We supply aerial-survey system builders, who add their own cameras and software to a finished aircraft and sell it on.
We need a ready-to-fly six-rotor electric camera drone (hexacopter) with a stabilised mount for a small camera, 4,000 a year.

1. Size: the turning rotors stay within a 900 mm circle; standing height is at most 350 mm.
2. Mass: at most 2.4 kg ready to fly, with either payload below.
3. Small camera: up to 80 g and 44 x 26 x 22 mm plus its lens, with a 1/4 inch tripod thread.
4. Customers' own mounts: up to 0.5 kg in place of ours. They hang on two parallel 8 mm bars at 50 mm centres and need 80 mm of bar length and 160 mm of height below.
5. Pointing: from 30 degrees up to straight down, with the horizon held level while the aircraft banks 30 degrees either way.
6. Power: our stock pack, 11.1 V, 5 Ah, 49 x 145 x 26 mm, 400 g, with an XT90 plug. It must give 0.13 h of hover with the small camera. Full thrust must be at least twice the weight.
7. Flying: it holds position by satellite, and the pilot can tell nose from tail in the air.
8. Landing: on grass and gravel, on slopes up to 20 degrees, with 80 N wherever the gear touches first.
9. Weather: dry days only.
10. Repair: a broken propeller, leg or arm is changed with hand tools, from few kinds of spares.
11. Cost: 350 dollars for parts and assembly, without pack, camera and transmitter.
12. Maker: a builder of small aircraft and their electronics. It can pay for moulds, but not for press dies for parts used once per aircraft. Assembly is by hand.

## Design

### What the brief turns into

I plan for 2.05 kg with a small camera of 38 g, as drawn; one of 80 g makes it 2.09 kg. With a 0.5 kg customer's mount in place of our 270 g one, that becomes about 2.28 kg. In a hover each rotor lifts 2.05 x 9.81 / 6 = 3.4 N. I size the structure for 9.5 N at each motor.

The landing case is 80 N. Shared by four feet it is only 20 N each, but the brief says "wherever the gear touches", so the case that counts is 80 N on one end of one skid.

### Six propellers in a 900 mm circle

In a hexagon, neighbouring motors stand as far apart as each stands from the centre. A 12 inch propeller with 20 mm between tips needs a 325 mm radius and sweeps 955 mm, which is too wide. An 11 inch one fits at about 878 mm, with 11 mm left each side. I take 10 inch propellers, 254 mm, on a 275 mm radius: 21 mm between tips, an 804 mm circle and a shorter arm.

One arm points forward. It is bare red, the tail arm has white bands on red tape, and two light strips sit on the rear of the gear, so the pilot can read the heading. The price is in the camera's view, as the check shows.

### Arms held between two plates

A single plate would have to hold each arm by screws 18 mm apart, with about 90 N of pull on them. Two plates 36 mm apart carry the same moment in their own planes: 9.5 N x 167 mm / 36 mm = 44 N. Each arm takes four screws above and two below.

Carbon tubes with clamps would be light, but each needs a motor mount and root fittings, all assembled by hand. A moulded truss in PA6-GF30 has all of that in one piece, and one mould fills six places. That serves the cost aim and the short spares list. Where the side rails are 10 mm deep, stress is about 9.5 x 145 / 107 = 13 MPa. The foot under each motor pad holds an aerial on two arms and does nothing on the other four; that is the cost of a single mould.

Both plates are 1.6 mm FR4. The lower one is also the power board, with plus on one face and minus on the other, which saves a wiring loom.

### Motors that drive the propellers directly

A reducer would add wear and pieces. An outrunner of 920 rpm per volt gives 0.12 N m for a minute and 0.15 N m at its peak. I estimate 0.017 N m per newton of thrust for this propeller, so hover takes 0.06 N m and the peak gives about 8.8 N.

Wound stators, magnets and bearings are bought. The base and bell cap are turned from 6061 aluminium, the rotor ring from mild steel and the shaft from hardened stainless steel. The bell cap carries the propeller stud, so no adapter is needed. The shaft's 2.99 mm journal slides through two 3 mm bearings by hand; a washer and clip pass the thrust to the lower one. Flying only on dry days lets me leave the motors open, with vents in base and cap.

### Standing tall on four equal legs

Customers need 160 mm under the bars, so the bars sit 182 mm up. A one-piece hoop would need a mould over 300 mm wide. Instead, two equal legs lap over 36 mm at the middle, and one mould makes all four. Pegs in the lap carry the bending.

Each skid is an 8 x 1 mm tube that runs 127 mm past the middle of its leg. With 80 N at its end the stress is 80 x 127 / 34.4 = 295 MPa. 6061-T6 yields at about 275 MPa, so the skids are 7075-T6. The same load puts 183 N on the nearest leg, or about 183 x 82 / 216 = 70 MPa in PA6-GF30.

The skids are 298 mm apart. Even with the centre of mass as high as the pack's middle, 252 mm, the aircraft tips only beyond 30 degrees.

### A camera mount without gears

Servos have lash, which shows in the picture. Two hollow-shaft gimbal motors drive roll and tilt directly, each rated at 0.04 N m. They need a balanced load, so the tilt motor hangs opposite the camera. Without that, an 80 g camera 22 mm off the roll axis would ask for 0.017 N m all the time. If the mount is balanced with a 38 g camera, an 80 g one in the same place leaves about 0.009 N m.

Four rubber dampers carry the mount under a hanger on the bars. Hanger, mount base, yoke and cradle are each used once per aircraft, so press dies are ruled out. They are cut by laser from 2 mm 5052 aluminium and bent. Bent fingers stop both axes before the wires twist too far.

The tilt runs from 60 degrees up to 120 down against the aircraft. Stops at 30 up and 90 down would serve only in level flight, as any pitch comes off one end. The flight controller is set to pitch no more than 30 degrees, and the stops leave that much at both ends. The loom is glued to the cradle at mid-travel, 30 degrees down, so that it twists 90 degrees either way.

### Pack, antenna and wiring

The pack lies lengthwise on the upper plate under two straps. The satellite antenna, with its compass, stands on a carbon mast 66 mm above that plate, away from the heavy currents. It sits 70 mm to the left, clear of the pack, and in plan 65 mm from the nearest propeller.

Speed controllers could sit in the body, but then three motor wires would run down each arm. Under the arm, only two supply wires and a thin signal lead do. Motor leads drop through the truss. The gimbal's fine wires cross both axes through the hollow shafts.

### Building and servicing it

Motors, controllers and arms are built aside and tried on the bench. Six fuses are soldered to the lower plate; then the arms go on it and their supply wires are soldered. The gimbal, bars, legs and skids form one unit, held under the plate by four screws. Electronics follow, then the upper plate with its antenna, the camera, the pack and, last, the propellers.

To fit a customer's mount, unplug our mount's two leads, pull the rear bar caps, undo the four bar screws and slide the bars out forwards.

### Check against the brief

The safety button called for below is not yet in the model that follows; without it the aircraft can't be released.

- **Size:** met; 804 mm circle, 314 mm high.
- **Mass:** to be tested by weighing; 2.09 kg estimated with an 80 g camera, 2.28 kg with the heavy mount.
- **Small camera:** the fit is met; steadiness with 80 g is to be tested. At 60 degrees of roll its corner, rounded to 2.5 mm, clears the mount base by 3.3 mm, and by 1.3 mm at the outer end of its slot, which is tight: a square corner would touch there.
- **Customers' mounts:** the fit is met, with 8 mm bars at 50 mm, 91 mm between the hoops and 178 mm below. Carrying 0.5 kg is to be tested.
- **Pointing:** the travel is met: tilt from 60 degrees up to 120 down, roll 60 one way and 35 the other. With the nose 30 degrees down, 60 - 30 leaves 30 up; with it 30 degrees up, 120 - 30 leaves 90, straight down. At 120 down and 60 of roll the tray's corner clears the mount base by 2.6 mm. Where the picture reaches more than about 20 degrees above the horizon, though, or that much less the pitch when the nose is down, the nose arm and its propeller are in it. Question to the buyer: must the picture be clear up there, or is the pointing enough? Without power the mount stays where it was left only if it is balanced.
- **Hover:** missed on paper with an 80 g camera, and to be tested. At an estimated 350 W, 82% of the pack's 55.5 Wh lasts 0.13 h, but only with the 38 g camera. An 80 g one asks for about 361 W and leaves 0.126 h, a miss: about 40 g must come off the aircraft, or the propellers must need less power. The heavy mount cuts that to about 0.11 h.
- **Thrust:** to be tested; about 53 N at the peak against 22.4 N at the heaviest.
- **Pack:** met; the strap slots leave 65 mm for its 49 mm width.
- **Position hold and heading:** to be tested in flight.
- **Slope:** met at rest; the aircraft tips only beyond 30 degrees. Touching down on a slope, on grass and on gravel is to be tested.
- **Landing load:** to be tested. On paper the skid passes, with 295 MPa against about 500 for 7075-T6, and so does the leg, with 70 against about 110 for moist PA6-GF30. But the leg then presses on the lower plate with 183 x 193 / 88 = 401 N, 46 mm from the nearest arm screw. If that arm took it all, the plate, 37 mm wide at those screws, would see 401 x 46 / 15.8 = 1170 MPa, over twice what FR4 bears. Unless a fuller sum shows that the other arms take most of it, the plate must be made thicker or braced; after that it needs a drop test.
- **Weather:** met for dry days; nothing is sealed against rain.
- **Repair:** met for propellers, legs and arms, from five kinds of spares (two propellers, one leg, an arm in two colours), though a rear leg's light strip has to be peeled off and stuck on again, and the safety button moved across with its leg. For a new arm the motor is unscrewed and its leads unplugged; the controller is cut free of tape and ties and stays on its supply wires, which the arm straddles, so nothing is soldered. An arm replaced with its controller does need two soldered joints.
- **Cost:** not costed; parts and assembly must be priced against the 350 dollars before release. One arm mould, one leg mould, the plate used as wiring and the bent brackets serve it.

The pack's plug is the only switch, and the pilot cuts the motors by radio. Each arm's supply has its own 20 A fuse on the lower plate. Without it, a short in one arm could take the power from all six rotors; with it, the short is cut off and the other five keep theirs. The motor loads the fuse to 12 / 20 = 60% for a minute and 15 / 20 = 75% at its peak. That it carries the peak, and opens on a short before the other rotors falter, is to be tested. A blown fuse has to be unsoldered.

Safe starting is missed: nothing on the aircraft holds the motors off while a hand is at the plug. A safety button on a leg, below the propellers, must hold the motors off until it is pressed, and again once it is pressed after landing. Still to be worked out are its input on the flight board, which must also keep the motors from starting if the lead is broken, and the lead's way up the leg and past the other leads to the flight controller.

design.py (build123d, millimetres) builds the pieces and their assembly, and ends with product, the parts list, where each made piece names the folder of its shop programs. Its other words: bodies: what moves as one, the first standing still; joins: how the copies of a body hold; joints: a tree, each at 0 in the pose drawn; flexible: thin and springy; order: each copy with the way it comes from, and how far; show: about six seconds of the product at work; yearly: how many are made in a year; spec: the ratings, loads, sizes and flows of such a product; drives: what moves each axis; tools: tool points with their payload; balances: it walks, flies, swims or balances; harnesses: wires and cables with their ends, holds and runs, cut to length. Part 1 of 3:

FILE: design.py
"""Hexacopter of the 550 class: six truss arms between two plates, tall skids and a two-axis camera gimbal. The nose points to +Y."""

import functools
import math

from build123d import *


UP = (Align.CENTER, Align.CENTER, Align.MIN)
DOWN = (Align.CENTER, Align.CENTER, Align.MAX)
DRAFT = 1

# Layout
MOTOR_R = 275
DECK_Z = 198  # upper face of the lower plate
PLATE_T = 1.6
PLATE_GAP = 36
ARM_ANGLES = [30 + 60 * k for k in range(6)]
BLADE_ANGLES = dict(zip(ARM_ANGLES, (122, 175, 43, 77, 91, 118)))
RED_ARMS, BLACK_ARMS = (30, 90, 330), (150, 210, 270)
CCW_ARMS, CW_ARMS = ARM_ANGLES[::2], ARM_ANGLES[1::2]

# Arm: x is the distance from the craft's centre, z the height above the lower plate
ARM_TOP = 38
ARM_UNDER = 28
RIB_DEPTH, RIB_W, RAIL_W = 7, 2, 3.4
WAIST_X, WAIST_W = 168, 25
PAD_D, PAD_T, PAD_BORE = 41, 4.5, 9
PAD_RAMP = (226, 266)
TAB_X, TAB_W, TAB_T = 79, 26, 5
SHOULDER_X, STEP_X = 99, 108.5
TAB_WINDOW_X, TAB_WINDOW = 97.5, (19, 13.5)
POST_X, POST_GAP, GUSSET_R = (103.5, 112), 14.6, 14.5
POST_CORE_X, POST_CORE, POST_CORE_Z = 108.2, (4, 3.4), 9  # the posts are cored from above
SPINE_NODES = (115, 143, 168, 197, 231)
RAIL_NODES = (129, 155, 182, 213, 248)
UPPER_HOLES = [(85, 8), (85, -8), (103, 11), (103, -11)]
LOWER_HOLES = [(108, 11), (108, -11)]
FOOT_T, FOOT_Z, FOOT_BAR, FOOT_RUNG_Z = 4.5, -16, 3.6, 6
FOOT_TOP_X, FOOT_TIP_X = (256, 294), (259, 271)
INSERT_L = 5

# Centre plates
FRAME_HOLE = 2.7
LOWER_LOBE = (116, 17, 82, 23)  # end radius, half width there, radius of the flat between lobes, half width at the root
UPPER_LOBE = (108, 15.5, 77.5, 22)
LOBE_BLEND = 22
OUTER_SLOT_R, OUTER_SLOT_W, INNER_SLOT_R, INNER_SLOT_W, SLOT_ARC = 57, 8.5, 40.5, 5, 38
WINDOW_R, WINDOW_HALF = (46, 63.5), (12, 29)
STRAP_SLOTS, STRAP_SLOT = [(20, 21), (35.5, 16.5)], (6, 20)
ESC_PAD_R, BATTERY_PAD_R, PAD_PITCH = 83.5, 63, 16
FUSE, FUSE_AT = (10.1, 3.1, 3.1), (71, PAD_PITCH / 2)  # one for each arm, just inside its pads
AUX_PADS = {"J8": (-56, -30), "J9": (12, 66), "J10": (22, -70), "J11": (-22, -70)}  # regulator, gimbal, two light strips

# 2212 motor: z is the height above the arm's pad
BELL_D = 28
MOTOR_CROSS = (16, 19)  # the 16 x 19 M3 cross of 22-series motors
BASE_T, BASE_CHAMFER = 4, 1.2
BASE_VENT_R, BASE_VENT_W, BASE_VENT_ARC = 9.5, 3, 18
LEAD_NOTCH_W, LEAD_NOTCH_R = 7, 11
INLET_W, INLET_H = 5, 1.5  # air reaches each vent through a notch in the rim
TUBE_D, TUBE_TOP, TUBE_BORE, TUBE_SHOULDER_D = 10, 19.5, 6.5, 11.5
BEARING_BORE, BEARING_D, BEARING_W = 3, 8, 4  # 693ZZ
INNER_RING_D, RACE_GAP, BALL_D, BALL_CIRCLE = 4.8, 0.05, 1.6, 5.5
BEARING_SEAT = BEARING_D - 0.01  # N7
JOURNAL_D = BEARING_BORE - 0.01  # ground to h6, it slides through both bearings by hand; collar and clip locate it
BEARING_Z = (0, TUBE_TOP - BEARING_W)  # the lower one is flush, so that the clip slides on clear of the base
STATOR_D, STATOR_H, STATOR_Z, TEETH = 22, 12, 7, 12
MAGNETS, MAGNET_W, AIR_GAP = 14, 4.4, 0.3
RING_BORE, RING_Z = 26, (4.8, 21)
CAP_SPIGOT, CAP_RECESS_D, CAP_CEILING, CAP_TOP, CAP_CHAMFER = 3, 23, 23, 26, 1.5
MAGNET_SLOT_W = MAGNET_W + 0.1  # slots in the cap's spigot space the magnets
CAP_VENTS, CAP_VENT_W, CAP_VENT_R, CAP_VENT_Z = 5, 7, 10, 22.4
SEAT_D, SEAT_FLATS, SEAT_TOP = 8, 6.6, 31.5
STUD_D, STUD_TOP, STUD_RELIEF = 6, 43, (4.7, 1.5)  # M6
HUB_BORE = 6.2  # reamed
PILOT_D, PILOT_TOP = HUB_BORE - 0.03, 34.1  # the plain foot of the stud centres propeller and washer
SHAFT_Z, SHAFT_COLLAR_D, SHAFT_HOLE_TOP = (-2.5, 29), 4.2, 30
CLIP_GROOVE_D, CLIP_T = 2.3, 0.6  # DIN 6799
SHIM_T, END_PLAY = 0.5, 0.1
PRESS, BOND = 0.03, 0.05
NUT_FLATS, NUT_HEX_H, NUT_H, NUT_THREAD, NUT_DRILL = 11, 4, 14, 9.5, 11

# Propeller 10 x 4.5
PROP_PITCH = 114
HUB_D, HUB_H, HUB_SEAT, BLADE_LAND = 14, 7.5, SEAT_TOP - CAP_TOP + 0.4, 0.7
BLADE_ROWS = [  # radius, chord, thickness, sweep of the chord's middle, share of the pitch angle
    (5, 8.5, 4.2, 0, 0.12), (15, 11, 3.6, -0.2, 0.38), (27, 17, 3, -1.2, 0.78), (40, 24.5, 2.7, -2.6, 0.97), (54, 28, 2.5, -3.2, 1),
    (68, 27.5, 2.2, -2.8, 1), (82, 25, 2, -2.2, 1), (96, 21, 1.8, -1.6, 1), (108, 16.5, 1.6, -1.2, 1), (119, 12, 1.5, -1, 1), (127, 6.5, 1.4, -1, 1)]
PROP_WASHER_T = 1.6

ESC_X, ESC_L, ESC_W, ESC_Z = 163, 44, 23, 25.7  # the logic side faces the arm at ESC_Z; the transistors face down
FET_H, THERMAL_PAD_T = 1, 0.5
SPREADER_X, SPREADER, SPREADER_CORNER = ESC_X + 4, (26, 21, 1), 2
CAPACITOR_D, CAPACITOR_L, CAPACITOR_Y = 8, 11, 7.4
SOCKET_D, SOCKET_L, SOCKET_PITCH = 4.5, 8, 7.4  # 3.5 mm bullet sockets
SLEEVE_T, SLEEVE_BULGE_Z = 0.4, 19
TIE_W, TIE_T, ESC_TIE_X, PALE_TIE_X = 2.5, 1, 169, 160

# Tape wound round arms, controllers and leads
TAPE_T = 0.3
BANDS = [(118, 134), (143, 162), (175, 194), (208, 227), (236, 253)]
BANDED_ARMS = [(210, 270, 330), (210, 330), (270, 330), (210, 270, 330), (210, 270, 330)]
WHITE_WRAPS, RED_WRAPS, NOSE_ARM = (30, 150), (210, 270, 330), 90
TAPE_ROWS = [  # x, foot of the arm's side, belly, half width of the belly, ridge over the motor leads
    (118, 22.5, 19, 8, 0.1), (129, 27.5, 19, 11.8, 0.1), (143, 28, 19, 11.8, 0.1), (149, 28, 21.2, 11.8, 0.1), (168, 28, 21.2, 11.8, 0.1),
    (185, 28, 21.2, 11.8, 0.1),
    (192, 28, 23, 9.5, 0.1), (208, 28, 23, 9.5, 0.1), (220, 28, 25, 6, 0.1), (228, 28, 26.5, 9, 0.1), (238, 30, 29, 9, 4.5), (253, 32, 31.5, 9, 4.5)]

# Landing gear
SKID_X, SKID_Z, SKID_L = 149, 7, 352
TUBE_OD, TUBE_WALL, EYE_BORE, EYE_D, EYE_L = 8, 1, 8.1, 14, 12
SKID_PIN_D, SKID_PIN_L = 2.5, 12  # ISO 8752 spring pin through eye and skid
RAIL_SCREW_PILOT, RAIL_SCREW_HOLE = 1.8, 2.3  # a screw in the leg reaches into a hole in the rail
FOAM_D, FOAM_L, PUSH_ON_BORE = 14, 99, 7.5
END_CAP_D, END_CAP_L, END_CAP_END = 10.5, 23, 2
HOOP_Y = 49.4
LEG_SCREW_X, LEG_BOSS_D, LEG_BOSS_H = 44, 9, 11  # boss and insert bear on the plate, round a hole of their own
LEG_TOP, LEG_HEAD_Z = DECK_Z - PLATE_T, 172
LEG_OUTER, LEG_INNER = [(153, SKID_Z), (140, 90), (42, LEG_TOP)], [(145, SKID_Z), (130, 86), (55, LEG_HEAD_Z)]
LEG_ARC_CENTRE, LEG_ARC_R = (-43, 15.5), 192
LEG_T, LEG_WEB, LEG_FLANGE, LEG_RIB_ANGLES = 8, 2.4, 2.2, (11, 22, 33, 44, 55)  # section
LAP_HALF, LAP_SCREW_X, LAP_SCREW_Z, WASHER_T = 18, 12, 190, 0.5
LAP_PEG_D, LAP_PEG_HOLE, LAP_PEG_Z = 5.9, 6, 179  # each leg's peg stands in the other's hole and carries the hoop's moment
RAIL_X, RAIL_Z, RAIL_Y = 25, 182, (-84, 126)
STRIP_W, STRIP_ANGLES, LEDS = 7, (5, 55), 10  # a straight strip, creased between its lamps to follow the leg

# Gimbal
SHEET_T, BEND_R, M3_CLEAR = 2, 2, 3.4
HANGER_Z, MOUNT_Z = 166, 154  # underside of the hanger, upper face of the mount base
DAMPER_X, DAMPER_Y, DAMPER_HOLE = 34, 27, 8
DAMPER_PLATE = (84, 67.6)
HANGER_EAR_R, HANGER_WEB_H, HANGER_WINDOW = 10, 13, (46, 44)
GROMMET_HOLE, GROMMET_FLANGE, GROMMET_SQUEEZE = 12, (16, 2), 0.4
HANGER_HALF = HOOP_Y - LEG_T / 2 - GROMMET_FLANGE[1] + GROMMET_SQUEEZE  # the grommets are squeezed between the two hoops
MOUNT_WAIST_R, MOUNT_WAIST = 20, 13
BRACKET_W, BRACKET_Y, WIRE_HOLE, BUSH_FLANGE = 28, -38, 7, (9, 0.6)
BRACKET_SLOT, BRACKET_SLOT_AT, BRACKET_SLOT_PITCH = (16, 5), 20, 12
ROLL_Z, TILT_Y, YOKE_REACH = 103, 32, 31  # the tilt motor balances the camera about the roll axis
ROLL_POSE, ROLL_RANGE, TILT_RANGE = -58, (-60, 35), (-120, 60)  # from level; it works within 30 degrees of roll and of pitch either way
GIMBAL_MOTOR_L, GIMBAL_BORE = 22, 5
TRAY_DROP, TRAY_L, CAMERA_X = 12, 52, 22  # the camera's middle lies on the tilt axis
CAMERA_SLOT, CAMERA_SLOT_X = (15, 6.8), 20  # the camera slides along it to trim the balance
STOP_REACH, STOP_L, STOP_W, STOP_ABOVE = 12, 26, 5, 17  # a finger of the yoke, above and ahead of the tilt axis
STOP_LUG_R, STOP_LUG, STOP_LUG_ANGLES = 16, (10, 4), (108, -99)  # the cradle's lugs meet it just beyond the range
ROLL_STOP_REACH, ROLL_STOP_W = 20, 7  # a finger of the mount base, under the roll motor
ROLL_STOP_DROP, ROLL_STOP_ASIDE = MOUNT_Z - ROLL_Z + ROLL_STOP_REACH, (BRACKET_W - ROLL_STOP_W) / 2
ROLL_LUG_R, ROLL_LUG, ROLL_LUG_ANGLE = 19, (14, 4), 7  # the yoke's edge meets it just beyond one end of the range, and this lug beyond the other
CAMERA_PAD = (36, 20, 0.5)  # the 1/4-20 camera screw stands 4.5 above it, as ISO 1222 asks
CAMERA_Z = SHEET_T + CAMERA_PAD[2] - TRAY_DROP
CAMERA, SENSOR_X = (44, 26, 22), 3  # the sensor is stuck under the tray
CONTROLLER_W, CONTROLLER_HOLES, CONTROLLER_LIFT = 36, 30.5, 4  # the 30.5 mm M3 stack pattern
YOKE_Y = BRACKET_Y + SHEET_T + GIMBAL_MOTOR_L
CHEEK_L = TILT_Y - YOKE_Y
CRADLE_X = -YOKE_REACH + SHEET_T + GIMBAL_MOTOR_L

# Flight controller and other units
FOAM_TAPE_T = 2
CASE, CASE_WALL, CASE_SPLIT, CASE_CORNER = (33, 46, 18), 1.5, 5, 3.4
CASE_SEAM = 0.25  # the rims stand apart, so that the screws clamp the board between the bosses
CASE_SCREWS, CASE_SCREW_HOLE, CASE_BOSS_D, CASE_SEAT_Z = (24.4, 21), 2.4, 4.4, 2
CASE_WAIST_R, CASE_WAIST, CASE_WAIST_H = 32, 1, 4  # a finger hollow in each long upper edge
BOARD_FOAM, BOARD_FOAM_AT = (5, 9), (12, 0)  # squeezed by 30%, it keeps draughts off the barometer
FC_BOARD = (29.4, 42)
PIN_PITCH, PIN_W, PIN_HOLE, BANK_Y, BANK_H = 2.54, 0.64, 1, 16.5, 8
PIN_L, PIN_BEND, PIN_TAIL = 6, 1.5, 3  # the angled 2.54 mm header: ahead of its body, behind it to the first row of tails, and below it
RECEIVER, RECEIVER_X = (26, 40, 15), 33
REGULATOR, REGULATOR_X = (10, 40, 28), -74
LAMP, USB_SOCKET = (0.8, 5, 5), (1.9, 5, 6.9)  # USB Micro-B
SATELLITE, SATELLITE_X, SATELLITE_ARM = (24, 22, 10), 132, 330
SATELLITE_TIE_X, WHISKER_D, WHISKER_L = 138.5, 1, 25
BATTERY = (49, 145, 26)
BATTERY_PAD = (32, 88, 3)  # hook and loop keep the pack from sliding, and above the screw heads
BALANCE_PLUG, BALANCE_PLUG_AT = (12.3, 7.8, 5.7), (-10, 38)  # JST XH, four ways
STRAP_W, STRAP_T = 16, 1.2
REAR_AERIAL, SIDE_AERIAL = (7, 178), (5, 106)  # diameter, length
REAR_AERIAL_AT, REAR_AERIAL_TIP, REAR_AERIAL_TURN = (268, -5.55, 6.5), 7.5, -0.6  # where it is tied to the arm's foot, and how far it reaches on
SIDE_AERIAL_AT, SIDE_AERIAL_TIP, SIDE_AERIAL_RISE, SIDE_AERIAL_LEAN = (265.7, -5.1, -12), 15, 30, 15.4
POST_TIE_X, POST_TIE_SLANT, FLANK_TIE_X = 107.9, 55, 197  # the ties at the aerials' roots

# Satellite antenna
MAST_X, MAST_D, MAST_L, MAST_BORE = -70, 4, 55, 4.1
MAST_FOOT_D, MAST_FOOT_H, MAST_FLANGE_H, MAST_THREAD_L = 12, 18, 4, 8
MAST_SOCKET_D, MAST_HEAD_D, MAST_HEAD_T, MAST_HEAD_H, MAST_HEAD_FLOOR = 8, 24, 2, 10, 3
MAST_PIN_D, MAST_PIN_L, MAST_PIN_Y = 1.5, 5, 4  # an ISO 8752 spring pin clocks the foot on the plate
PUCK_PEG_HOLE, PUCK_PEG_L, PUCK_PEG_Y = 3, 1.8, 8  # two pegs centre the compass on the head and point it ahead
PUCK_D, PUCK_H, PUCK_SPLIT, PUCK_WALL, PUCK_LEDGE, PUCK_CABLE_D = 50, 12, 5, 1.6, 3, 4.5


def turned_by(point, angle):
    """A point (x, y) turned about the origin."""
    c, s = math.cos(math.radians(angle)), math.sin(math.radians(angle))
    return (point[0] * c - point[1] * s, point[0] * s + point[1] * c)


MOTOR_HOLES = [turned_by((MOTOR_CROSS[k % 2] / 2, 0), 135 + 90 * k) for k in range(4)]


# ---------------------------------------------------------------- frame

WAIST_R = ((MOTOR_R - WAIST_X) ** 2 + (WAIST_W / 2) ** 2 - (PAD_D / 2) ** 2) / (PAD_D - WAIST_W)  # the flank runs into the pad's circle


def arm_half(x):
    """Half the arm's width at its top."""
    return WAIST_W / 2 + WAIST_R - math.sqrt(WAIST_R**2 - (x - WAIST_X) ** 2)


def arm_plan():
    blend_x = WAIST_X + (MOTOR_R - WAIST_X) * WAIST_R / (WAIST_R + PAD_D / 2)
    with BuildSketch(Plane.XY.offset(ARM_TOP)) as plan:
        with BuildLine():
            Polyline((TAB_X, 0), (TAB_X, TAB_W / 2), (SHOULDER_X - 2, TAB_W / 2), (SHOULDER_X, arm_half(SHOULDER_X)))
            ThreePointArc(*[(x, arm_half(x)) for x in (SHOULDER_X, WAIST_X, blend_x)])
            mirror(about=Plane.XZ)
            ThreePointArc((blend_x, arm_half(blend_x)), (MOTOR_R + PAD_D / 2, 0), (blend_x, -arm_half(blend_x)))
        make_face()
        fillet(plan.vertices().group_by(Axis.X)[0], 5)
    return plan.sketch


def truss_windows():
    """The openings between spine, diagonals and rails."""
    spine = [(x, 0) for x in SPINE_NODES]
    rail = [(x, arm_half(x) - RAIL_W + RIB_W / 2) for x in (SPINE_NODES[0], *RAIL_NODES)]
    cells = [(spine[k], rail[k + 1], rail[k]) for k in range(5)]
    cells += [(a, b, c) for a, b, c in zip(spine, [*spine[1:], (RAIL_NODES[-1] - 2, 0)], rail[1:])]
    cells += [((RAIL_NODES[-1] - 2, 0), (254, 0), (255.5, 8), (260.5, 16.2), rail[-1])]
    with BuildSketch(Plane.XY.offset(ARM_TOP)) as windows:
        for cell in cells:
            inner = Wire.make_polygon(cell).offset_2d(-RIB_W / 2, kind=Kind.INTERSECTION)
            add(Face(inner).fillet_2d(0.8, inner.vertices()))
        mirror(about=Plane.XZ)
    return windows.sketch


def pad_openings(angles):
    with BuildSketch() as petal:
        Polygon((7.5, -2.2), (15.5, -8), (18, -3), (18, 3), (15.5, 8), (7.5, 2.2), align=None)
        fillet(petal.vertices(), 2)
    with BuildSketch(Plane.XY.offset(ARM_TOP)) as openings:
        with Locations(*[Pos(MOTOR_R, 0) * Rot(0, 0, a) for a in angles]):
            add(petal.sketch)
    return openings.sketch


def foot_outline():
    under = ARM_TOP - PAD_T
    return Wire.make_polygon([(FOOT_TIP_X[0], FOOT_Z), (FOOT_TIP_X[1], FOOT_Z), (FOOT_TOP_X[1], under + 1), (FOOT_TOP_X[0], under + 1)])


def foot_windows():
    """The two openings through the foot, on the arm's middle plane."""
    with BuildSketch(Plane.XZ) as windows:
        inner = Face(foot_outline().offset_2d(-FOOT_BAR, kind=Kind.INTERSECTION))
        add(inner)
        left, right = inner.vertices().group_by(Axis.Y)[-1].sort_by(Axis.X)
        Polygon((left.X, left.Y), (right.X, right.Y), (right.X - 2, ARM_TOP - PAD_T), (left.X + 6, ARM_TOP - PAD_T), align=None)
        with Locations((MOTOR_R, FOOT_RUNG_Z)):
            Rectangle(PAD_D, FOOT_BAR, mode=Mode.SUBTRACT)
        fillet(windows.vertices().filter_by(lambda v: v.Y < ARM_UNDER), 2)
    return windows.sketch


def insert_hole(d, depth):
    """The hole for a heat-set insert of thread d, with room under it for the screw's tip."""
    with BuildPart() as hole:
        Cylinder((d + 1) / 2, depth, align=DOWN)
        Cylinder((d + 0.4) / 2, depth + 2, align=DOWN)
    return hole.part


@functools.cache
def make_arm():
    under_pad = ARM_TOP - PAD_T
    with BuildPart() as arm:
        extrude(arm_plan(), ARM_TOP, dir=(0, 0, -1), taper=DRAFT)
        with BuildSketch(Plane.XZ) as below:  # post, gusset, underside of the rails and ramp to the pad
            Polygon((POST_X[1], 0), (POST_X[1], -1), (300, -1), (300, under_pad), (PAD_RAMP[1], under_pad), (PAD_RAMP[0], ARM_UNDER),
                    (POST_X[1] + 4, ARM_UNDER), align=None)
            fillet(below.vertices().filter_by(lambda v: v.Y > 1 and v.X < 300), GUSSET_R)
        extrude(amount=PAD_D, both=True, mode=Mode.SUBTRACT)
        fillet(arm.edges(Select.LAST).filter_by(lambda e: e.center().X > POST_X[1] and e.center().Z > 1
            and all(below.sketch.distance_to(Vector(p.X, 0, p.Z)) < 0.01 for p in (e @ 0, e @ 0.5, e @ 1))), 1.8)
        with BuildSketch(Plane.XZ) as root:  # the tab that the upper plate lies on
            Polygon((TAB_X - 1, -1), (POST_X[0], -1), (SHOULDER_X + 0.5, PLATE_GAP - TAB_T), (TAB_X - 1, PLATE_GAP - TAB_T), align=None)
            Polygon((TAB_X - 1, PLATE_GAP), (STEP_X, PLATE_GAP), (STEP_X + 0.3, ARM_TOP + 1), (TAB_X - 1, ARM_TOP + 1), align=None)
            fillet(root.vertices().sort_by_distance((SHOULDER_X, PLATE_GAP - TAB_T, 0))[0], 3)
        extrude(amount=PAD_D, both=True, mode=Mode.SUBTRACT)
        with BuildSketch(Plane.YZ.offset(TAB_WINDOW_X - 2)) as arch:  # cable way between the posts
            Polygon((-POST_GAP / 2 - 0.3, -1), (POST_GAP / 2 + 0.3, -1), (POST_GAP / 2 - 0.3, PLATE_GAP - TAB_T + 2.5),
                    (-POST_GAP / 2 + 0.3, PLATE_GAP - TAB_T + 2.5), align=None)
            fillet(arch.vertices().group_by(Axis.Y)[-1], 2)
        extrude(amount=SPINE_NODES[0] + 0.5 - TAB_WINDOW_X, mode=Mode.SUBTRACT)
        with BuildSketch(Plane.XY.offset(ARM_TOP - RIB_DEPTH)):  # channel between the rails
            with BuildLine():
                flank = ThreePointArc(*[(x, arm_half(x) - RAIL_W + 0.4) for x in (POST_X[1] - 0.2, WAIST_X, RAIL_NODES[-1])])
                Polyline(flank @ 0, ((flank @ 0).X, 0))
                Polyline(flank @ 1, ((flank @ 1).X, 0))
                mirror(about=Plane.XZ)
            make_face()
        extrude(amount=ARM_TOP - RIB_DEPTH + 1, dir=(0, 0, -1), taper=-DRAFT, mode=Mode.SUBTRACT)
        extrude(truss_windows(), RIB_DEPTH + 0.5, dir=(0, 0, -1), taper=-DRAFT, mode=Mode.SUBTRACT)
        with BuildSketch(Plane.XY.offset(PLATE_GAP)):
            with Locations((TAB_WINDOW_X, 0)):
                RectangleRounded(*TAB_WINDOW, 3)
        extrude(amount=TAB_T, dir=(0, 0, -1), taper=-DRAFT, mode=Mode.SUBTRACT)
        with BuildSketch(Plane.XY.offset(ARM_TOP)):
            with Locations(*[(POST_CORE_X, y) for x, y in LOWER_HOLES]):
                RectangleRounded(*POST_CORE, 1)
        extrude(amount=ARM_TOP - POST_CORE_Z, dir=(0, 0, -1), taper=0.6, mode=Mode.SUBTRACT)
        with BuildPart() as foot:
            with BuildSketch(Plane.XZ) as blade:
                add(Face(foot_outline()))
                fillet(blade.vertices().group_by(Axis.Y)[0], 3)
            extrude(amount=FOOT_T, both=True)
            with BuildSketch(Plane.YZ):
                Polygon((-FOOT_T / 2 + 0.6, FOOT_Z), (FOOT_T / 2 - 0.6, FOOT_Z), (FOOT_T / 2, under_pad + 1), (-FOOT_T / 2, under_pad + 1), align=None)
            extrude(amount=300, mode=Mode.INTERSECT)
            extrude(foot_windows(), FOOT_T, both=True, taper=-DRAFT, mode=Mode.SUBTRACT)
        extrude(pad_openings((90, 270)), PAD_T + 1, dir=(0, 0, -1), taper=DRAFT, mode=Mode.SUBTRACT)
        extrude(pad_openings((0, 180)), 1.5, dir=(0, 0, -1), taper=DRAFT, mode=Mode.SUBTRACT)
        with Locations((MOTOR_R, 0, ARM_TOP)):
            Cone(PAD_BORE / 2 - 0.1, PAD_BORE / 2, PAD_T + 0.5, align=DOWN, mode=Mode.SUBTRACT)
            with Locations(*MOTOR_HOLES):
                Cylinder(M3_CLEAR / 2, PAD_T + 0.5, align=DOWN, mode=Mode.SUBTRACT)
        with Locations(*[Pos(x, y, PLATE_GAP) for x, y in UPPER_HOLES], *[Pos(x, y) * Rot(180, 0, 0) for x, y in LOWER_HOLES]):
            add(insert_hole(2.5, INSERT_L), mode=Mode.SUBTRACT)
    return arm.part


def plate_outline(end_r, end_half, flat_r, root_half):
    root_r = (flat_r - root_half / 2) / math.cos(math.radians(30))
    lobe = [(root_r, -root_half), (end_r, -end_half), (end_r, end_half), (root_r, root_half)]
    with BuildSketch() as outline:
        Polygon(*[turned_by(p, a) for a in ARM_ANGLES for p in lobe], align=None)
        fillet(outline.vertices().filter_by(lambda v: math.hypot(v.X, v.Y) < end_r), LOBE_BLEND)
        fillet(outline.vertices().filter_by(lambda v: math.hypot(v.X, v.Y) > end_r), 1.5)
    return outline.sketch


def curved_slot(radius, width, arc):
    with BuildSketch() as slot:
        SlotArc(Edge.make_three_point_arc(*[turned_by((radius, 0), a) for a in (-arc / 2, 0, arc / 2)]), width)
    return slot.sketch


@functools.cache
def make_lower_plate():
    with BuildPart() as plate:
        with BuildSketch():
            add(plate_outline(*LOWER_LOBE))
            with PolarLocations(0, 5, 60, 300):  # the sixth field carries the battery pads
                add(curved_slot(OUTER_SLOT_R, OUTER_SLOT_W, SLOT_ARC), mode=Mode.SUBTRACT)
                add(curved_slot(INNER_SLOT_R, INNER_SLOT_W, SLOT_ARC), mode=Mode.SUBTRACT)
            with Locations(*[turned_by(p, a) for a in ARM_ANGLES for p in LOWER_HOLES]):
                Circle(FRAME_HOLE / 2, mode=Mode.SUBTRACT)
            with GridLocations(2 * LEG_SCREW_X, 2 * HOOP_Y, 2, 2):
                Circle(M3_CLEAR / 2, mode=Mode.SUBTRACT)
        extrude(amount=PLATE_T)
    return plate.part


@functools.cache
def make_upper_plate():
    with BuildSketch() as window:
        Polygon((WINDOW_R[0], -WINDOW_HALF[0]), (WINDOW_R[1], -WINDOW_HALF[1]), (WINDOW_R[1], WINDOW_HALF[1]), (WINDOW_R[0], WINDOW_HALF[0]), align=None)
        fillet(window.vertices().group_by(Axis.X)[-1], 4)
        fillet(window.vertices().group_by(Axis.X)[0], 12)
    with BuildPart() as plate:
        with BuildSketch():
            add(plate_outline(*UPPER_LOBE))
            with PolarLocations(0, 6):
                add(window.sketch, mode=Mode.SUBTRACT)
            for x, y in STRAP_SLOTS:
                with GridLocations(2 * x, 2 * y, 2, 2):
                    RectangleRounded(*STRAP_SLOT, 1.5, mode=Mode.SUBTRACT)
            with Locations(*[turned_by(p, a) for a in ARM_ANGLES for p in UPPER_HOLES]):
                Circle(FRAME_HOLE / 2, mode=Mode.SUBTRACT)
            with Locations((MAST_X, 0)):
                Circle(1.6, mode=Mode.SUBTRACT)
            with Locations((MAST_X, MAST_PIN_Y)):
                Circle((MAST_PIN_D + 0.1) / 2, mode=Mode.SUBTRACT)
        extrude(amount=PLATE_T)
    return plate.part


# ---------------------------------------------------------------- motor and propeller


def section(*points):
    """Half the section of a round piece, as (radius, z) corners."""
    with BuildSketch(Plane.XZ) as half:
        Polygon(*points, align=None)
    return half.sketch


@functools.cache
def make_motor_base():
    rim, seat, bore, tube = BELL_D / 2, BEARING_SEAT / 2, TUBE_BORE / 2, TUBE_D / 2
    with BuildPart() as base:
        revolve(section(
            (seat + 0.3, 0), (rim - BASE_CHAMFER, 0), (rim, BASE_CHAMFER), (rim, BASE_T), (TUBE_SHOULDER_D / 2, BASE_T), (TUBE_SHOULDER_D / 2, STATOR_Z),
            (tube, STATOR_Z),
            (tube, TUBE_TOP - 0.3), (tube - 0.3, TUBE_TOP), (seat + 0.3, TUBE_TOP), (seat, TUBE_TOP - 0.3), (seat, BEARING_Z[1]), (bore, BEARING_Z[1]),
            (bore, BEARING_Z[0] + BEARING_W), (seat, BEARING_Z[0] + BEARING_W), (seat, 0.3)), Axis.Z)
        with BuildSketch():
            with PolarLocations(0, 3, -90, 270):
                add(curved_slot(BASE_VENT_R, BASE_VENT_W, BASE_VENT_ARC))
            with Locations((-LEAD_NOTCH_R - 5, 0)):
                SlotCenterToCenter(10, LEAD_NOTCH_W)
            with Locations(*MOTOR_HOLES):
                Circle(1.5)
        extrude(amount=BASE_T, mode=Mode.SUBTRACT)
        with BuildSketch():
            with PolarLocations(LEAD_NOTCH_R + 5, 3, -90, 270):
                SlotCenterToCenter(10, INLET_W)
        extrude(amount=INLET_H, mode=Mode.SUBTRACT)
    return base.part


def make_stator_core():
    with BuildPart() as core:
        with BuildSketch(Plane.XY.offset(STATOR_Z)):
            Circle(STATOR_D / 2)
            Circle(STATOR_D / 2 - 0.8, mode=Mode.SUBTRACT)
            with PolarLocations(STATOR_D / 2, TEETH, 180 / TEETH):
                Rectangle(3, 1.4, mode=Mode.SUBTRACT)
            with PolarLocations(8.3, TEETH):
                Rectangle(4.6, 1.6)
            Circle(6.4)
            Circle((TUBE_D + BOND) / 2, mode=Mode.SUBTRACT)
        extrude(amount=STATOR_H)
    return core.part


def make_winding():
    with BuildPart() as coil:
        for x, width in ((6.5, 3.2), (9.8, 4.8)):
            with BuildSketch(Plane.YZ.offset(x)):
                with Locations((0, STATOR_Z + STATOR_H / 2)):
                    RectangleRounded(width, STATOR_H + 3.6, 1.2)
        loft()
        with Locations((8, 0, STATOR_Z)):
            Box(6, 1.6, STATOR_H, align=UP, mode=Mode.SUBTRACT)
    with BuildPart() as winding:
        with PolarLocations(0, TEETH):
            add(coil.part)
        revolve(section((7.5, BASE_T + 0.6), (9, BASE_T + 0.6), (9, STATOR_Z - 1.2), (7.5, STATOR_Z - 1.2)), Axis.Z)  # links of the delta
        with BuildSketch(Plane.XZ):  # sleeved tails, out through the base's notch
            Polygon((-8.3, BASE_T + 1), (-9.6, BASE_T + 1), (-11, 3.2), (-16, 3.2), (-16, 1), (-10, 1), (-9.6, BASE_T + 0.2), (-8.3, BASE_T + 0.2), align=None)
        extrude(amount=3, both=True)
    return winding.part


def make_ring(bore, outside, width):
    """A plain ring or washer, standing on z = 0."""
    with BuildPart() as ring:
        Cylinder(outside / 2, width, align=UP)
        Cylinder(bore / 2, width, align=UP, mode=Mode.SUBTRACT)
    return ring.part


def make_bearing_outer_ring():
    """The 693ZZ's outer ring with its shields and balls."""
    with BuildPart() as ring:
        add(make_ring(INNER_RING_D + 2 * RACE_GAP, BEARING_D, BEARING_W))
        with Locations((0, 0, BEARING_W / 2)):
            Torus(BALL_CIRCLE / 2, BALL_D / 2)
    return ring.part


def make_bearing_inner_ring():
    """The 693ZZ's inner ring; the balls hold it both ways by its raceway."""
    with BuildPart() as ring:
        add(make_ring(BEARING_BORE, INNER_RING_D, BEARING_W))
        with Locations((0, 0, BEARING_W / 2)):
            Torus(BALL_CIRCLE / 2, BALL_D / 2 + RACE_GAP, mode=Mode.SUBTRACT)
    return ring.part


@functools.cache
def make_rotor_ring():
    with BuildPart() as ring:
        Cylinder(BELL_D / 2, RING_Z[1] - RING_Z[0], align=UP)
        Hole(RING_BORE / 2)
        chamfer(ring.edges().group_by(Axis.Z)[-1].sort_by(SortBy.LENGTH)[0], 0.3)
    return ring.part


def make_magnet():
    with BuildPart() as magnet:
        with BuildSketch(Plane.XY.offset(STATOR_Z)):
            Circle((RING_BORE - BOND) / 2)
            Circle(STATOR_D / 2 + AIR_GAP, mode=Mode.SUBTRACT)
            Rectangle(BELL_D, MAGNET_W, align=(Align.MIN, Align.CENTER), mode=Mode.INTERSECT)
        extrude(amount=STATOR_H)
    return magnet.part


@functools.cache
def make_bell_cap():
    rim, spigot, low, relief = BELL_D / 2, RING_BORE / 2 + PRESS, RING_Z[1] - CAP_SPIGOT, STUD_RELIEF[0] / 2
    with BuildPart() as cap:
        revolve(section(
            (0, CAP_CEILING), (CAP_RECESS_D / 2, CAP_CEILING), (CAP_RECESS_D / 2, low), (spigot - 0.3, low), (spigot, low + 0.3), (spigot, RING_Z[1]),
            (rim, RING_Z[1]),
            (rim, CAP_TOP - CAP_CHAMFER), (rim - CAP_CHAMFER, CAP_TOP), (SEAT_D / 2, CAP_TOP), (SEAT_D / 2, SEAT_TOP - 0.4), (SEAT_D / 2 - 0.4, SEAT_TOP),
            (PILOT_D / 2, SEAT_TOP), (PILOT_D / 2, PILOT_TOP), (relief, PILOT_TOP),
            (relief, PILOT_TOP + STUD_RELIEF[1]), (STUD_D / 2, PILOT_TOP + STUD_RELIEF[1]), (STUD_D / 2, STUD_TOP - 0.7), (STUD_D / 2 - 0.7, STUD_TOP),
            (0, STUD_TOP)), Axis.Z)
        with Locations((0, 0, CAP_CEILING)):
            Cylinder(BEARING_BORE / 2, SHAFT_HOLE_TOP - CAP_CEILING, align=UP, mode=Mode.SUBTRACT)
        with BuildSketch(Plane.XY.offset(CAP_VENT_Z)):
            with PolarLocations(CAP_VENT_R + 5, CAP_VENTS):
                SlotCenterToCenter(10, CAP_VENT_W)
        extrude(amount=CAP_TOP - CAP_VENT_Z, mode=Mode.SUBTRACT)
        with Locations((0, 0, STATOR_Z + STATOR_H)), PolarLocations(RING_BORE / 2, MAGNETS):
            Box(5, MAGNET_SLOT_W, CAP_SPIGOT, align=DOWN, mode=Mode.SUBTRACT)
        with Locations((0, SEAT_FLATS / 2 + 1, CAP_TOP), (0, -SEAT_FLATS / 2 - 1, CAP_TOP)):  # the flats drive the propeller
            Box(SEAT_D, 2, SEAT_TOP - CAP_TOP, align=UP, mode=Mode.SUBTRACT)
    return cap.part


CLIP_Z = BEARING_Z[0] - END_PLAY - SHIM_T - CLIP_T


@functools.cache
def make_shaft():
    journal, pressed, collar = JOURNAL_D / 2, (BEARING_BORE + PRESS) / 2, SHAFT_COLLAR_D / 2
    with BuildPart() as shaft:
        revolve(section(
            (0, SHAFT_Z[0]), (journal - 0.3, SHAFT_Z[0]), (journal, SHAFT_Z[0] + 0.3), (journal, TUBE_TOP), (collar, TUBE_TOP), (collar, CAP_CEILING),
            (pressed, CAP_CEILING), (pressed, SHAFT_Z[1] - 0.3), (pressed - 0.3, SHAFT_Z[1]), (0, SHAFT_Z[1])), Axis.Z)
        with Locations((0, 0, CLIP_Z)):
            add(make_ring(CLIP_GROOVE_D, SHAFT_COLLAR_D, CLIP_T + 0.05), mode=Mode.SUBTRACT)
    return shaft.part


def make_e_clip():
    with BuildPart() as clip:
        with BuildSketch():
            Circle(3)
            Circle(CLIP_GROOVE_D / 2, mode=Mode.SUBTRACT)
            Rectangle(4, 1.9, align=(Align.MIN, Align.CENTER), mode=Mode.SUBTRACT)
        extrude(amount=CLIP_T)
    return clip.part


NUT_SHOULDER = (6.5, NUT_HEX_H)
NUT_DOME = [(NUT_FLATS / 2 - 0.1, NUT_HEX_H + 1), (1.5, NUT_H)]
NUT_DOME_R = 13


@functools.cache
def make_prop_nut():
    core = (STUD_D - 1) / 2
    with BuildPart() as nut:
        with BuildSketch(Plane.XZ):
            with BuildLine():
                Polyline(NUT_DOME[1], (0, NUT_H), (0, NUT_DRILL + 0.9), (core, NUT_DRILL), (core, NUT_THREAD), (STUD_D / 2, NUT_THREAD), (STUD_D / 2, 0),
                         (NUT_SHOULDER[0], 0), NUT_SHOULDER, NUT_DOME[0])
                RadiusArc(*NUT_DOME, -NUT_DOME_R)
            make_face()
        revolve(axis=Axis.Z)
        with BuildSketch():
            RegularPolygon(NUT_FLATS / 2, 6, major_radius=False)
        extrude(amount=NUT_H, mode=Mode.INTERSECT)
    return nut.part


def blade_line(row, side):
    """Points from the trailing to the leading edge of a section: side 1 is its back, -1 its face, 0 the mean line."""
    radius, chord, thick, sweep, share = row
    angle = share * math.degrees(math.atan(PROP_PITCH / (2 * math.pi * radius)))
    points = []
    for along, full in ((0, 0), (0.2, 0.42), (0.45, 0.82), (0.7, 1), (0.9, 0.66), (1, 0)):
        camber = 0.16 * share * chord * along * (1 - along)
        y, z = turned_by(((along - 0.5) * chord, camber + side * (BLADE_LAND + (thick - BLADE_LAND) * full) / 2), angle)
        points.append(Vector(radius, y + sweep, z + HUB_H / 2 + radius / 60))
    return points


def blade_curve(row, side):
    return Edge.make_spline(blade_line(row, side), parameters=[0, 0.2, 0.45, 0.7, 0.89, 1])


@functools.cache
def make_propeller_ccw():
    outlines = []
    for row in BLADE_ROWS:
        back, face = blade_curve(row, 1), blade_curve(row, -1)
        outlines.append(Wire([back, Edge.make_line(back @ 1, face @ 1), face, Edge.make_line(face @ 0, back @ 0)]))
    with BuildPart() as propeller:
        revolve(section((0, 0), (HUB_D / 2 - 0.1, 0), (HUB_D / 2, HUB_H / 2), (HUB_D / 2 - 0.1, HUB_H), (0, HUB_H)), Axis.Z)
        with PolarLocations(0, 2):
            add(Solid.make_loft(outlines))
        Cylinder(HUB_BORE / 2, HUB_H, align=UP, mode=Mode.SUBTRACT)
        with BuildSketch():
            Circle(SEAT_D / 2 + 0.15)
            Rectangle(HUB_D, SEAT_FLATS + 0.3, mode=Mode.INTERSECT)
        extrude(amount=HUB_SEAT, taper=0.6, mode=Mode.SUBTRACT)
        Cone(SEAT_D / 2 + 0.7, SEAT_FLATS / 2, 1.4, align=UP, mode=Mode.SUBTRACT)  # lead-in
    return propeller.part


@functools.cache
def make_propeller_cw():
    with BuildPart() as propeller:
        mirror(make_propeller_ccw(), about=Plane.XZ)
    return propeller.part


# ---------------------------------------------------------------- landing gear


def leg_outline():
    with BuildSketch() as outline:
        with BuildLine():
            ThreePointArc(*LEG_OUTER)
            Polyline(LEG_OUTER[-1], (-LAP_HALF, LEG_TOP), (-LAP_HALF, LEG_HEAD_Z), LEG_INNER[-1])
            ThreePointArc(*LEG_INNER)
            Line(LEG_INNER[0], LEG_OUTER[0])
        make_face()
        fillet(outline.vertices().sort_by_distance((*LEG_INNER[-1], 0))[0], 40)
    return outline.sketch


@functools.cache
def leg_moulding():
    """A quarter of the gear: two legs lap at their heads into a hoop. It lies flat, with its height along Y."""
    with BuildSketch() as pockets:
        add(leg_outline())
        offset(amount=-LEG_FLANGE, kind=Kind.INTERSECTION)
        with Locations((LAP_HALF + LEG_FLANGE, LEG_TOP)):
            Rectangle(60, 60, align=(Align.MAX, Align.CENTER), mode=Mode.SUBTRACT)
        with Locations((LEG_SCREW_X, LEG_TOP)):
            Rectangle(LEG_BOSS_D + 0.4, 2 * LEG_BOSS_H + 0.4, mode=Mode.SUBTRACT)
            Rectangle(RIB_W, 2 * (LEG_TOP - LEG_HEAD_Z), mode=Mode.SUBTRACT)
        with Locations((RAIL_X, RAIL_Z)):
            Circle(TUBE_OD / 2 + LEG_FLANGE, mode=Mode.SUBTRACT)
            Rectangle(4.5, 30, align=(Align.CENTER, Align.MAX), mode=Mode.SUBTRACT)
        with Locations((SKID_X, SKID_Z)):
            Rectangle(2 * EYE_D, EYE_D + 2, mode=Mode.SUBTRACT)
        with Locations(*[Pos(*LEG_ARC_CENTRE) * Rot(0, 0, a) * Pos(LEG_ARC_R, 0) for a in LEG_RIB_ANGLES]):
            Rectangle(30, RIB_W, mode=Mode.SUBTRACT)
    with BuildPart() as leg:
        extrude(leg_outline(), LEG_T / 2, dir=(0, 0, 1), taper=DRAFT)
        extrude(Pos(0, 0, LEG_T / 2) * pockets.sketch, (LEG_T - LEG_WEB) / 2, dir=(0, 0, -1), taper=DRAFT, mode=Mode.SUBTRACT)
        fillet(leg.edges(Select.LAST).group_by(Axis.Z)[0], 0.6)
        with Locations((SKID_X, SKID_Z)):
            Cone(EYE_D / 2 - 0.1, EYE_D / 2 - 0.3, EYE_L / 2, align=UP)
        mirror(about=Plane.XY)
        with BuildSketch():
            with Locations((-1, RAIL_Z)):
                Rectangle(2 * LAP_HALF + 2.4, 40)
        extrude(amount=LEG_T, taper=-DRAFT, mode=Mode.SUBTRACT)
        with Locations((SKID_X, SKID_Z), (RAIL_X, RAIL_Z)):
            Cylinder(EYE_BORE / 2, EYE_L, mode=Mode.SUBTRACT)
        chamfer(leg.edges(Select.LAST).filter_by(GeomType.CIRCLE), 0.5)
        with Locations((LAP_SCREW_X, LAP_SCREW_Z), (-LAP_SCREW_X, LAP_SCREW_Z)):
            Cylinder(M3_CLEAR / 2, EYE_L, mode=Mode.SUBTRACT)
        with Locations((-LAP_SCREW_X, LAP_PEG_Z)):
            Cylinder(LAP_PEG_HOLE / 2, EYE_L, mode=Mode.SUBTRACT)
        with Locations((LAP_SCREW_X, LAP_PEG_Z)):
            Cylinder(LAP_PEG_D / 2, LEG_T / 2 - 0.5, align=UP)
        chamfer(leg.edges(Select.LAST).group_by(Axis.Z)[-1], 0.5)
        with Locations(Pos(LEG_SCREW_X, LEG_TOP) * Rot(-90, 0, 0)):
            Cylinder(LEG_BOSS_D / 2, LEG_BOSS_H, align=DOWN)
            add(insert_hole(3, 6), mode=Mode.SUBTRACT)
    return leg.part


def make_leg():
    with BuildPart() as leg:
        add(leg_moulding())
        with Locations(Pos(SKID_X, SKID_Z) * Rot(0, 90, 0)):
            Cylinder(SKID_PIN_D / 2, EYE_D, mode=Mode.SUBTRACT)
        with Locations(Pos(RAIL_X, RAIL_Z) * Rot(90, 0, 0)):
            Cylinder(RAIL_SCREW_PILOT / 2, RAIL_Z - LEG_HEAD_Z, align=UP, mode=Mode.SUBTRACT)
    return leg.part


SKID_HOLES, RAIL_HOLES = ([start + y for y in (-HOOP_Y, HOOP_Y)] for start in (SKID_L / 2, -RAIL_Y[0]))


def make_skid():
    with BuildPart() as skid:
        add(make_ring(TUBE_OD - 2 * TUBE_WALL, TUBE_OD, SKID_L))
        with Locations(*[Pos(0, 0, z) * Rot(0, 90, 0) for z in SKID_HOLES]):
            Cylinder(SKID_PIN_D / 2, TUBE_OD + 1, mode=Mode.SUBTRACT)
    return skid.part


def make_rail():
    with BuildPart() as rail:
        add(make_ring(TUBE_OD - 2 * TUBE_WALL, TUBE_OD, RAIL_Y[1] - RAIL_Y[0]))
        with Locations(*[Pos(0, 0, z) * Rot(-90, 0, 0) for z in RAIL_HOLES]):
            Cylinder(RAIL_SCREW_HOLE / 2, TUBE_OD, align=UP, mode=Mode.SUBTRACT)
    return rail.part


def make_skid_sleeve():
    return make_ring(PUSH_ON_BORE, FOAM_D, FOAM_L)


@functools.cache
def make_end_cap():
    with BuildPart() as cap:
        Cone(END_CAP_D / 2 + 0.2, END_CAP_D / 2 - 0.1, END_CAP_L, align=UP)
        fillet(cap.edges().group_by(Axis.Z)[-1], 2.5)
        Cylinder(PUSH_ON_BORE / 2, END_CAP_L - END_CAP_END, align=UP, mode=Mode.SUBTRACT)
        chamfer(cap.edges().group_by(Axis.Z)[0].sort_by(SortBy.LENGTH)[0], 0.4)
    return cap.part


def make_light_strip():
    arc = STRIP_ANGLES[1] - STRIP_ANGLES[0]
    with BuildPart() as strip:
        revolve(section((LEG_ARC_R - STRIP_W / 2, 0), (LEG_ARC_R + STRIP_W / 2, 0), (LEG_ARC_R + STRIP_W / 2, 0.6), (LEG_ARC_R - STRIP_W / 2, 0.6)), Axis.Z,
                arc)
        with PolarLocations(LEG_ARC_R, LEDS, arc / LEDS / 2, arc):
            Box(5, 5, 2, align=UP)
        with PolarLocations(LEG_ARC_R, LEDS - 1, arc / LEDS, arc - arc / LEDS):
            Box(3.2, 1.6, 1.2, align=UP)
    return strip.part


# ---------------------------------------------------------------- speed controller, ties and tape

ESC_UNDER = ESC_Z - PLATE_T
ESC_ENDS = (ESC_X - ESC_L / 2, ESC_X + ESC_L / 2)
SOCKET_Z = ESC_UNDER + 1.2
PHASE_Y = [-SOCKET_PITCH, 0, SOCKET_PITCH]
ESC_SUPPLY_PADS, ESC_SIGNAL_PADS = [(-19, 8.2), (-19, 3.6)], [(-20, -2.3), (-20, -0.6)]
FET_X = (-1, 8)  # high side and low side, from the board's middle


def make_board(length, width, corner):
    with BuildPart() as board:
        with BuildSketch():
            RectangleRounded(length, width, corner)
        extrude(amount=PLATE_T)
    return board.part


def make_speed_controller_board():
    return make_board(ESC_L, ESC_W, 1)


def make_block(length, width, height, edge=0):
    """A pad or a plain cased unit, standing on z = 0."""
    with BuildPart() as block:
        Box(length, width, height, align=UP)
        if edge:
            fillet(block.edges(), edge)
    return block.part


def make_heat_spreader():
    with BuildPart() as spreader:
        with BuildSketch():
            RectangleRounded(*SPREADER[:2], SPREADER_CORNER)
        extrude(amount=SPREADER[2])
    return spreader.part


def make_capacitor():
    """It lies off the board's end; the origin is where its legs meet the board's lower edge."""
    with BuildPart() as capacitor:
        with Locations(Pos(-0.5, 0, -0.6) * Rot(0, -90, 0)):
            Cylinder(CAPACITOR_D / 2, CAPACITOR_L, align=UP)
        fillet(capacitor.edges().filter_by(GeomType.CIRCLE), 0.6)
        with Locations((1, 1.75), (1, -1.75)):
            Box(4, 0.6, 0.6, align=DOWN)
    return capacitor.part


def make_bullet_socket():
    with BuildPart() as socket:
        with Locations(Pos(0.2, 0, SOCKET_Z - ESC_UNDER) * Rot(0, 90, 0)):
            Cylinder(SOCKET_D / 2, SOCKET_L, align=UP)
            with Locations((0, 0, 1.5)):
                Cylinder(1.75, SOCKET_L, align=UP, mode=Mode.SUBTRACT)
        with Locations((-1.5, 0)):
            Box(5, 3, 1, align=DOWN)
    return socket.part


def make_shrink_sleeve():
    flat = ESC_UNDER - FET_H - THERMAL_PAD_T - SPREADER[2] - SLEEVE_T
    rows = [(ESC_ENDS[0] - CAPACITOR_L - 1, SLEEVE_BULGE_Z), (ESC_ENDS[0] + 2, SLEEVE_BULGE_Z), (ESC_ENDS[0] + 8, flat), (ESC_ENDS[1], flat)]
    with BuildPart() as sleeve:
        for wall, mode in ((0, Mode.ADD), (SLEEVE_T, Mode.SUBTRACT)):
            for x, low in rows:
                with BuildSketch(Plane.YZ.offset(x)):
                    with Locations((0, (ARM_UNDER + low) / 2)):
                        RectangleRounded(ESC_W - 0.08 + 2 * (SLEEVE_T - wall), ARM_UNDER - low - 2 * wall, 1.4 - wall)
            loft(ruled=True, mode=mode)
    return sleeve.part


def make_tie(bundle, head_at, tail=3):
    """A cable tie drawn round the outline `bundle`, across X; its head sits on the -Y side and its tail points down."""
    with BuildPart() as tie:
        with BuildSketch(Plane.YZ):
            add(bundle)
            offset(amount=TIE_T)
            with Locations((head_at[0] - 2.5, head_at[1] - tail / 2)):
                Rectangle(TIE_T, tail)
            add(bundle, mode=Mode.SUBTRACT)
        extrude(amount=TIE_W / 2, both=True)
        with Locations((0, head_at[0] - 2.2, head_at[1])):
            Box(4.7, 3.6, 5)
    return tie.part


def both_sides(*points):
    with BuildSketch() as outline:
        Polygon(*points, *[(-y, z) for y, z in points[::-1]], align=None)
    return outline.sketch

def tape_corners(x, layers):
    """Half the section round the arm and what is under it, over so many layers of tape."""
    a, b = next((a, b) for a, b in zip(TAPE_ROWS, TAPE_ROWS[1:]) if x <= b[0])
    _, side, belly, belly_half, ridge = [u + (v - u) * (x - a[0]) / (b[0] - a[0]) for u, v in zip(a, b)]
    out = layers * TAPE_T
    return [(belly_half + out, belly - out), (arm_half(x) + out, side - out), (arm_half(x) + out, ARM_TOP + out), (11 + out, ARM_TOP + ridge + out)]


def make_controller_tie(x):
    corners = tape_corners(x + math.copysign(TIE_W / 2, x - WAIST_X), 1)
    return make_tie(both_sides(*corners), (-corners[2][0], 33))


def make_nose_tie():
    half, low = arm_half(ESC_TIE_X + TIE_W / 2), tape_corners(ESC_TIE_X, 0)[0][1]
    return make_tie(both_sides((ESC_W / 2 - 0.4, low), (ESC_W / 2 + SLEEVE_T, low + 0.8), (half, ARM_UNDER), (half, ARM_TOP)), (-half, 33))


SATELLITE_Z = tape_corners(SATELLITE_X, 2)[-1][1]


def make_satellite_tie():
    corners = tape_corners(SATELLITE_TIE_X - TIE_W / 2, 1)[:3]
    return make_tie(both_sides(*corners, (SATELLITE[1] / 2, SATELLITE_Z + SATELLITE[2])), (-corners[2][0], 36), 45)


def foot_half(z):
    return FOOT_T / 2 - 0.6 * (ARM_TOP - PAD_T + 1 - z) / (ARM_TOP - PAD_T + 1 - FOOT_Z)


def make_foot_tie(centre, outline, bar_z):
    """It is drawn round an aerial of this outline and a bar of the arm's foot."""
    with BuildSketch() as bundle:
        with Locations(centre):
            add(outline)
        with Locations((0, bar_z)):
            Rectangle(2 * foot_half(bar_z + FOOT_BAR / 2), FOOT_BAR)
        make_hull()
    return make_tie(bundle.sketch, (bundle.sketch.bounding_box().min.X, centre[1]))


def aerial_outline(d, slant, lean=0):
    """The room that an aerial takes in a tie which it crosses at a slant."""
    slant = math.radians(slant)
    with BuildSketch() as outline:
        RectangleRounded(d, d / math.cos(slant) + TIE_W * math.tan(slant), d / 2 - 0.2, rotation=lean)
    return outline.sketch


def side_aerial_outline():
    return aerial_outline(SIDE_AERIAL[0], SIDE_AERIAL_RISE, SIDE_AERIAL_LEAN)


def make_rear_aerial_tie():
    return make_foot_tie(REAR_AERIAL_AT[1:], aerial_outline(REAR_AERIAL[0], 0), FOOT_RUNG_Z)


def make_side_aerial_tie():
    return make_foot_tie(SIDE_AERIAL_AT[1:], side_aerial_outline(), FOOT_Z + FOOT_BAR / 2)


def make_post_tie():
    """It is drawn aslant round the rear aerial and the arm's post."""
    outside, inside = arm_half(POST_X[0]) - 0.4, POST_GAP / 2 + 0.2
    with BuildSketch() as bundle:
        with Locations((REAR_AERIAL_AT[1] + turned_by((POST_X[0] - REAR_AERIAL_AT[0], 0), REAR_AERIAL_TURN)[1], 0)):
            add(aerial_outline(REAR_AERIAL[0], POST_TIE_SLANT))
        with Locations((-outside, 0)):
            Rectangle(outside - inside, 15.6, align=(Align.MIN, Align.CENTER))
        make_hull()
    return make_tie(bundle.sketch, (-outside, 0))


def make_flank_tie():
    """It is drawn round the wrapped arm and the side aerial, where this lies against the arm's flank."""
    corners = tape_corners(FLANK_TIE_X + TIE_W / 2, 1)
    rise = (SIDE_AERIAL_AT[0] - FLANK_TIE_X) * math.tan(math.radians(SIDE_AERIAL_RISE))
    with BuildSketch() as bundle:
        add(both_sides(*corners))
        with Locations(SIDE_AERIAL_AT[1:]), Locations(turned_by((0, rise), SIDE_AERIAL_LEAN)):
            add(side_aerial_outline())
        make_hull()
    return make_tie(bundle.sketch, (bundle.sketch.bounding_box().min.X, ARM_UNDER))


def make_tape(start, end, layer):
    with BuildPart() as tape:
        for layers, mode in ((layer, Mode.ADD), (layer - 1, Mode.SUBTRACT)):
            for x in [start, *[row[0] for row in TAPE_ROWS if start < row[0] < end], end]:
                with BuildSketch(Plane.YZ.offset(x)):
                    add(both_sides(*tape_corners(x, layers)))
            loft(ruled=True, mode=mode)
    return tape.part


def make_aerial(d, length):
    """A sleeve dipole in its tube, along X from the cable's end."""
    with BuildPart() as aerial:
        Cylinder(d / 2, length, align=UP, rotation=(0, 90, 0))
        fillet(aerial.edges().filter_by(GeomType.CIRCLE), d / 5)
    return aerial.part


# ---------------------------------------------------------------- gimbal

BEND_END = BEND_R + SHEET_T  # from a bracket's outer corner to where its bend ends
GIMBAL_HOLES = [turned_by((MOTOR_CROSS[k % 2] / 2, 0), 90 * k) for k in range(4)]
CRADLE_HOLES = [(x, y) for x, y in GIMBAL_HOLES if x > -1]  # the fourth would lie in the bend


def bend_section():
    with BuildSketch() as bend:
        with Locations((BEND_END, BEND_END)):
            Circle(BEND_END)
            Circle(BEND_R, mode=Mode.SUBTRACT)
        Rectangle(BEND_END, BEND_END, align=Align.MIN, mode=Mode.INTERSECT)
    return bend.sketch


def motor_eye(reach, holes=GIMBAL_HOLES):
    """A bracket's leg, round at the end that carries a motor."""
    with BuildSketch() as eye:
        with Locations(((BEND_END + reach) / 2, 0)):
            Rectangle(reach - BEND_END, BRACKET_W)
        with Locations((reach, 0)):
            Circle(BRACKET_W / 2)
            Circle(WIRE_HOLE / 2, mode=Mode.SUBTRACT)
            with Locations(*holes):
                Circle(M3_CLEAR / 2, mode=Mode.SUBTRACT)
        split(bisect_by=Plane.YZ.offset(BEND_END))
    return eye.sketch


def slotted_eye(reach):
    with BuildSketch() as eye:
        add(motor_eye(reach))
        with Locations((BRACKET_SLOT_AT, 0)), GridLocations(0, BRACKET_SLOT_PITCH, 1, 2):
            SlotOverall(*BRACKET_SLOT, mode=Mode.SUBTRACT)
    return eye.sketch


def make_bracket(lying, standing):
    """Two legs at a right angle, one along X and one along Z from the outer corner."""
    with BuildPart() as bracket:
        extrude(Plane.XZ * bend_section(), BRACKET_W / 2, both=True)
        extrude(lying, SHEET_T, dir=(0, 0, 1))
        extrude(Rot(0, -90, 0) * standing, SHEET_T, dir=(1, 0, 0))
    return bracket.part


def stop_finger(height, y, width):
    """A tab bent in from the end of a bracket's standing leg, with its outer face at this height."""
    with BuildPart() as finger:
        with BuildSketch(Plane((0, y, height), (1, 0, 0), (0, 1, 0))):
            add(bend_section())
            with Locations((BEND_END, 0)):
                Rectangle(STOP_L - BEND_END, SHEET_T, align=Align.MIN)
        extrude(amount=width / 2, both=True)
    return finger.part


def mount_base_legs():
    with BuildSketch() as plate:
        with Locations((-BRACKET_Y, 0)):
            RectangleRounded(*DAMPER_PLATE[::-1], 7)
            with GridLocations(0, DAMPER_PLATE[0] + 2 * (MOUNT_WAIST_R - MOUNT_WAIST), 1, 2):
                Circle(MOUNT_WAIST_R, mode=Mode.SUBTRACT)
        fillet(plate.vertices().filter_by(lambda v: abs(v.X + BRACKET_Y) < MOUNT_WAIST_R), 4)
        with Locations((BEND_END, 0)):
            Rectangle(4, BRACKET_W, align=(Align.MIN, Align.CENTER))
        with Locations((-BRACKET_Y, 0)):
            Circle(10, mode=Mode.SUBTRACT)
            with GridLocations(2 * DAMPER_Y, 2 * DAMPER_X, 2, 2):
                Circle(DAMPER_HOLE / 2, mode=Mode.SUBTRACT)
            with GridLocations(CONTROLLER_HOLES, CONTROLLER_HOLES, 2, 2):
                Circle(M3_CLEAR / 2, mode=Mode.SUBTRACT)
    with BuildSketch() as back:
        add(slotted_eye(MOUNT_Z - ROLL_Z))
        with Locations((MOUNT_Z - ROLL_Z, ROLL_STOP_ASIDE)):
            Rectangle(ROLL_STOP_REACH - BEND_END, ROLL_STOP_W, align=(Align.MIN, Align.CENTER))
        with Locations((MOUNT_Z - ROLL_Z, 0)), Locations(*GIMBAL_HOLES):
            Circle(M3_CLEAR / 2, mode=Mode.SUBTRACT)
    return plate.sketch, back.sketch


def yoke_legs():
    with BuildSketch() as back:
        add(motor_eye(YOKE_REACH))
        with Locations(Pos(YOKE_REACH, 0) * Rot(0, 0, ROLL_LUG_ANGLE) * Pos(ROLL_LUG_R, 0)):
            SlotOverall(*ROLL_LUG)
    with BuildSketch() as cheek:
        add(slotted_eye(CHEEK_L))
        with Locations((CHEEK_L + STOP_REACH - BEND_END, -STOP_ABOVE - STOP_W / 2)):  # it joins the finger to the cheek's upper edge, clear of the screw
            Rectangle(16, STOP_W + 2.5, align=(Align.MAX, Align.MIN))
    return back.sketch, cheek.sketch
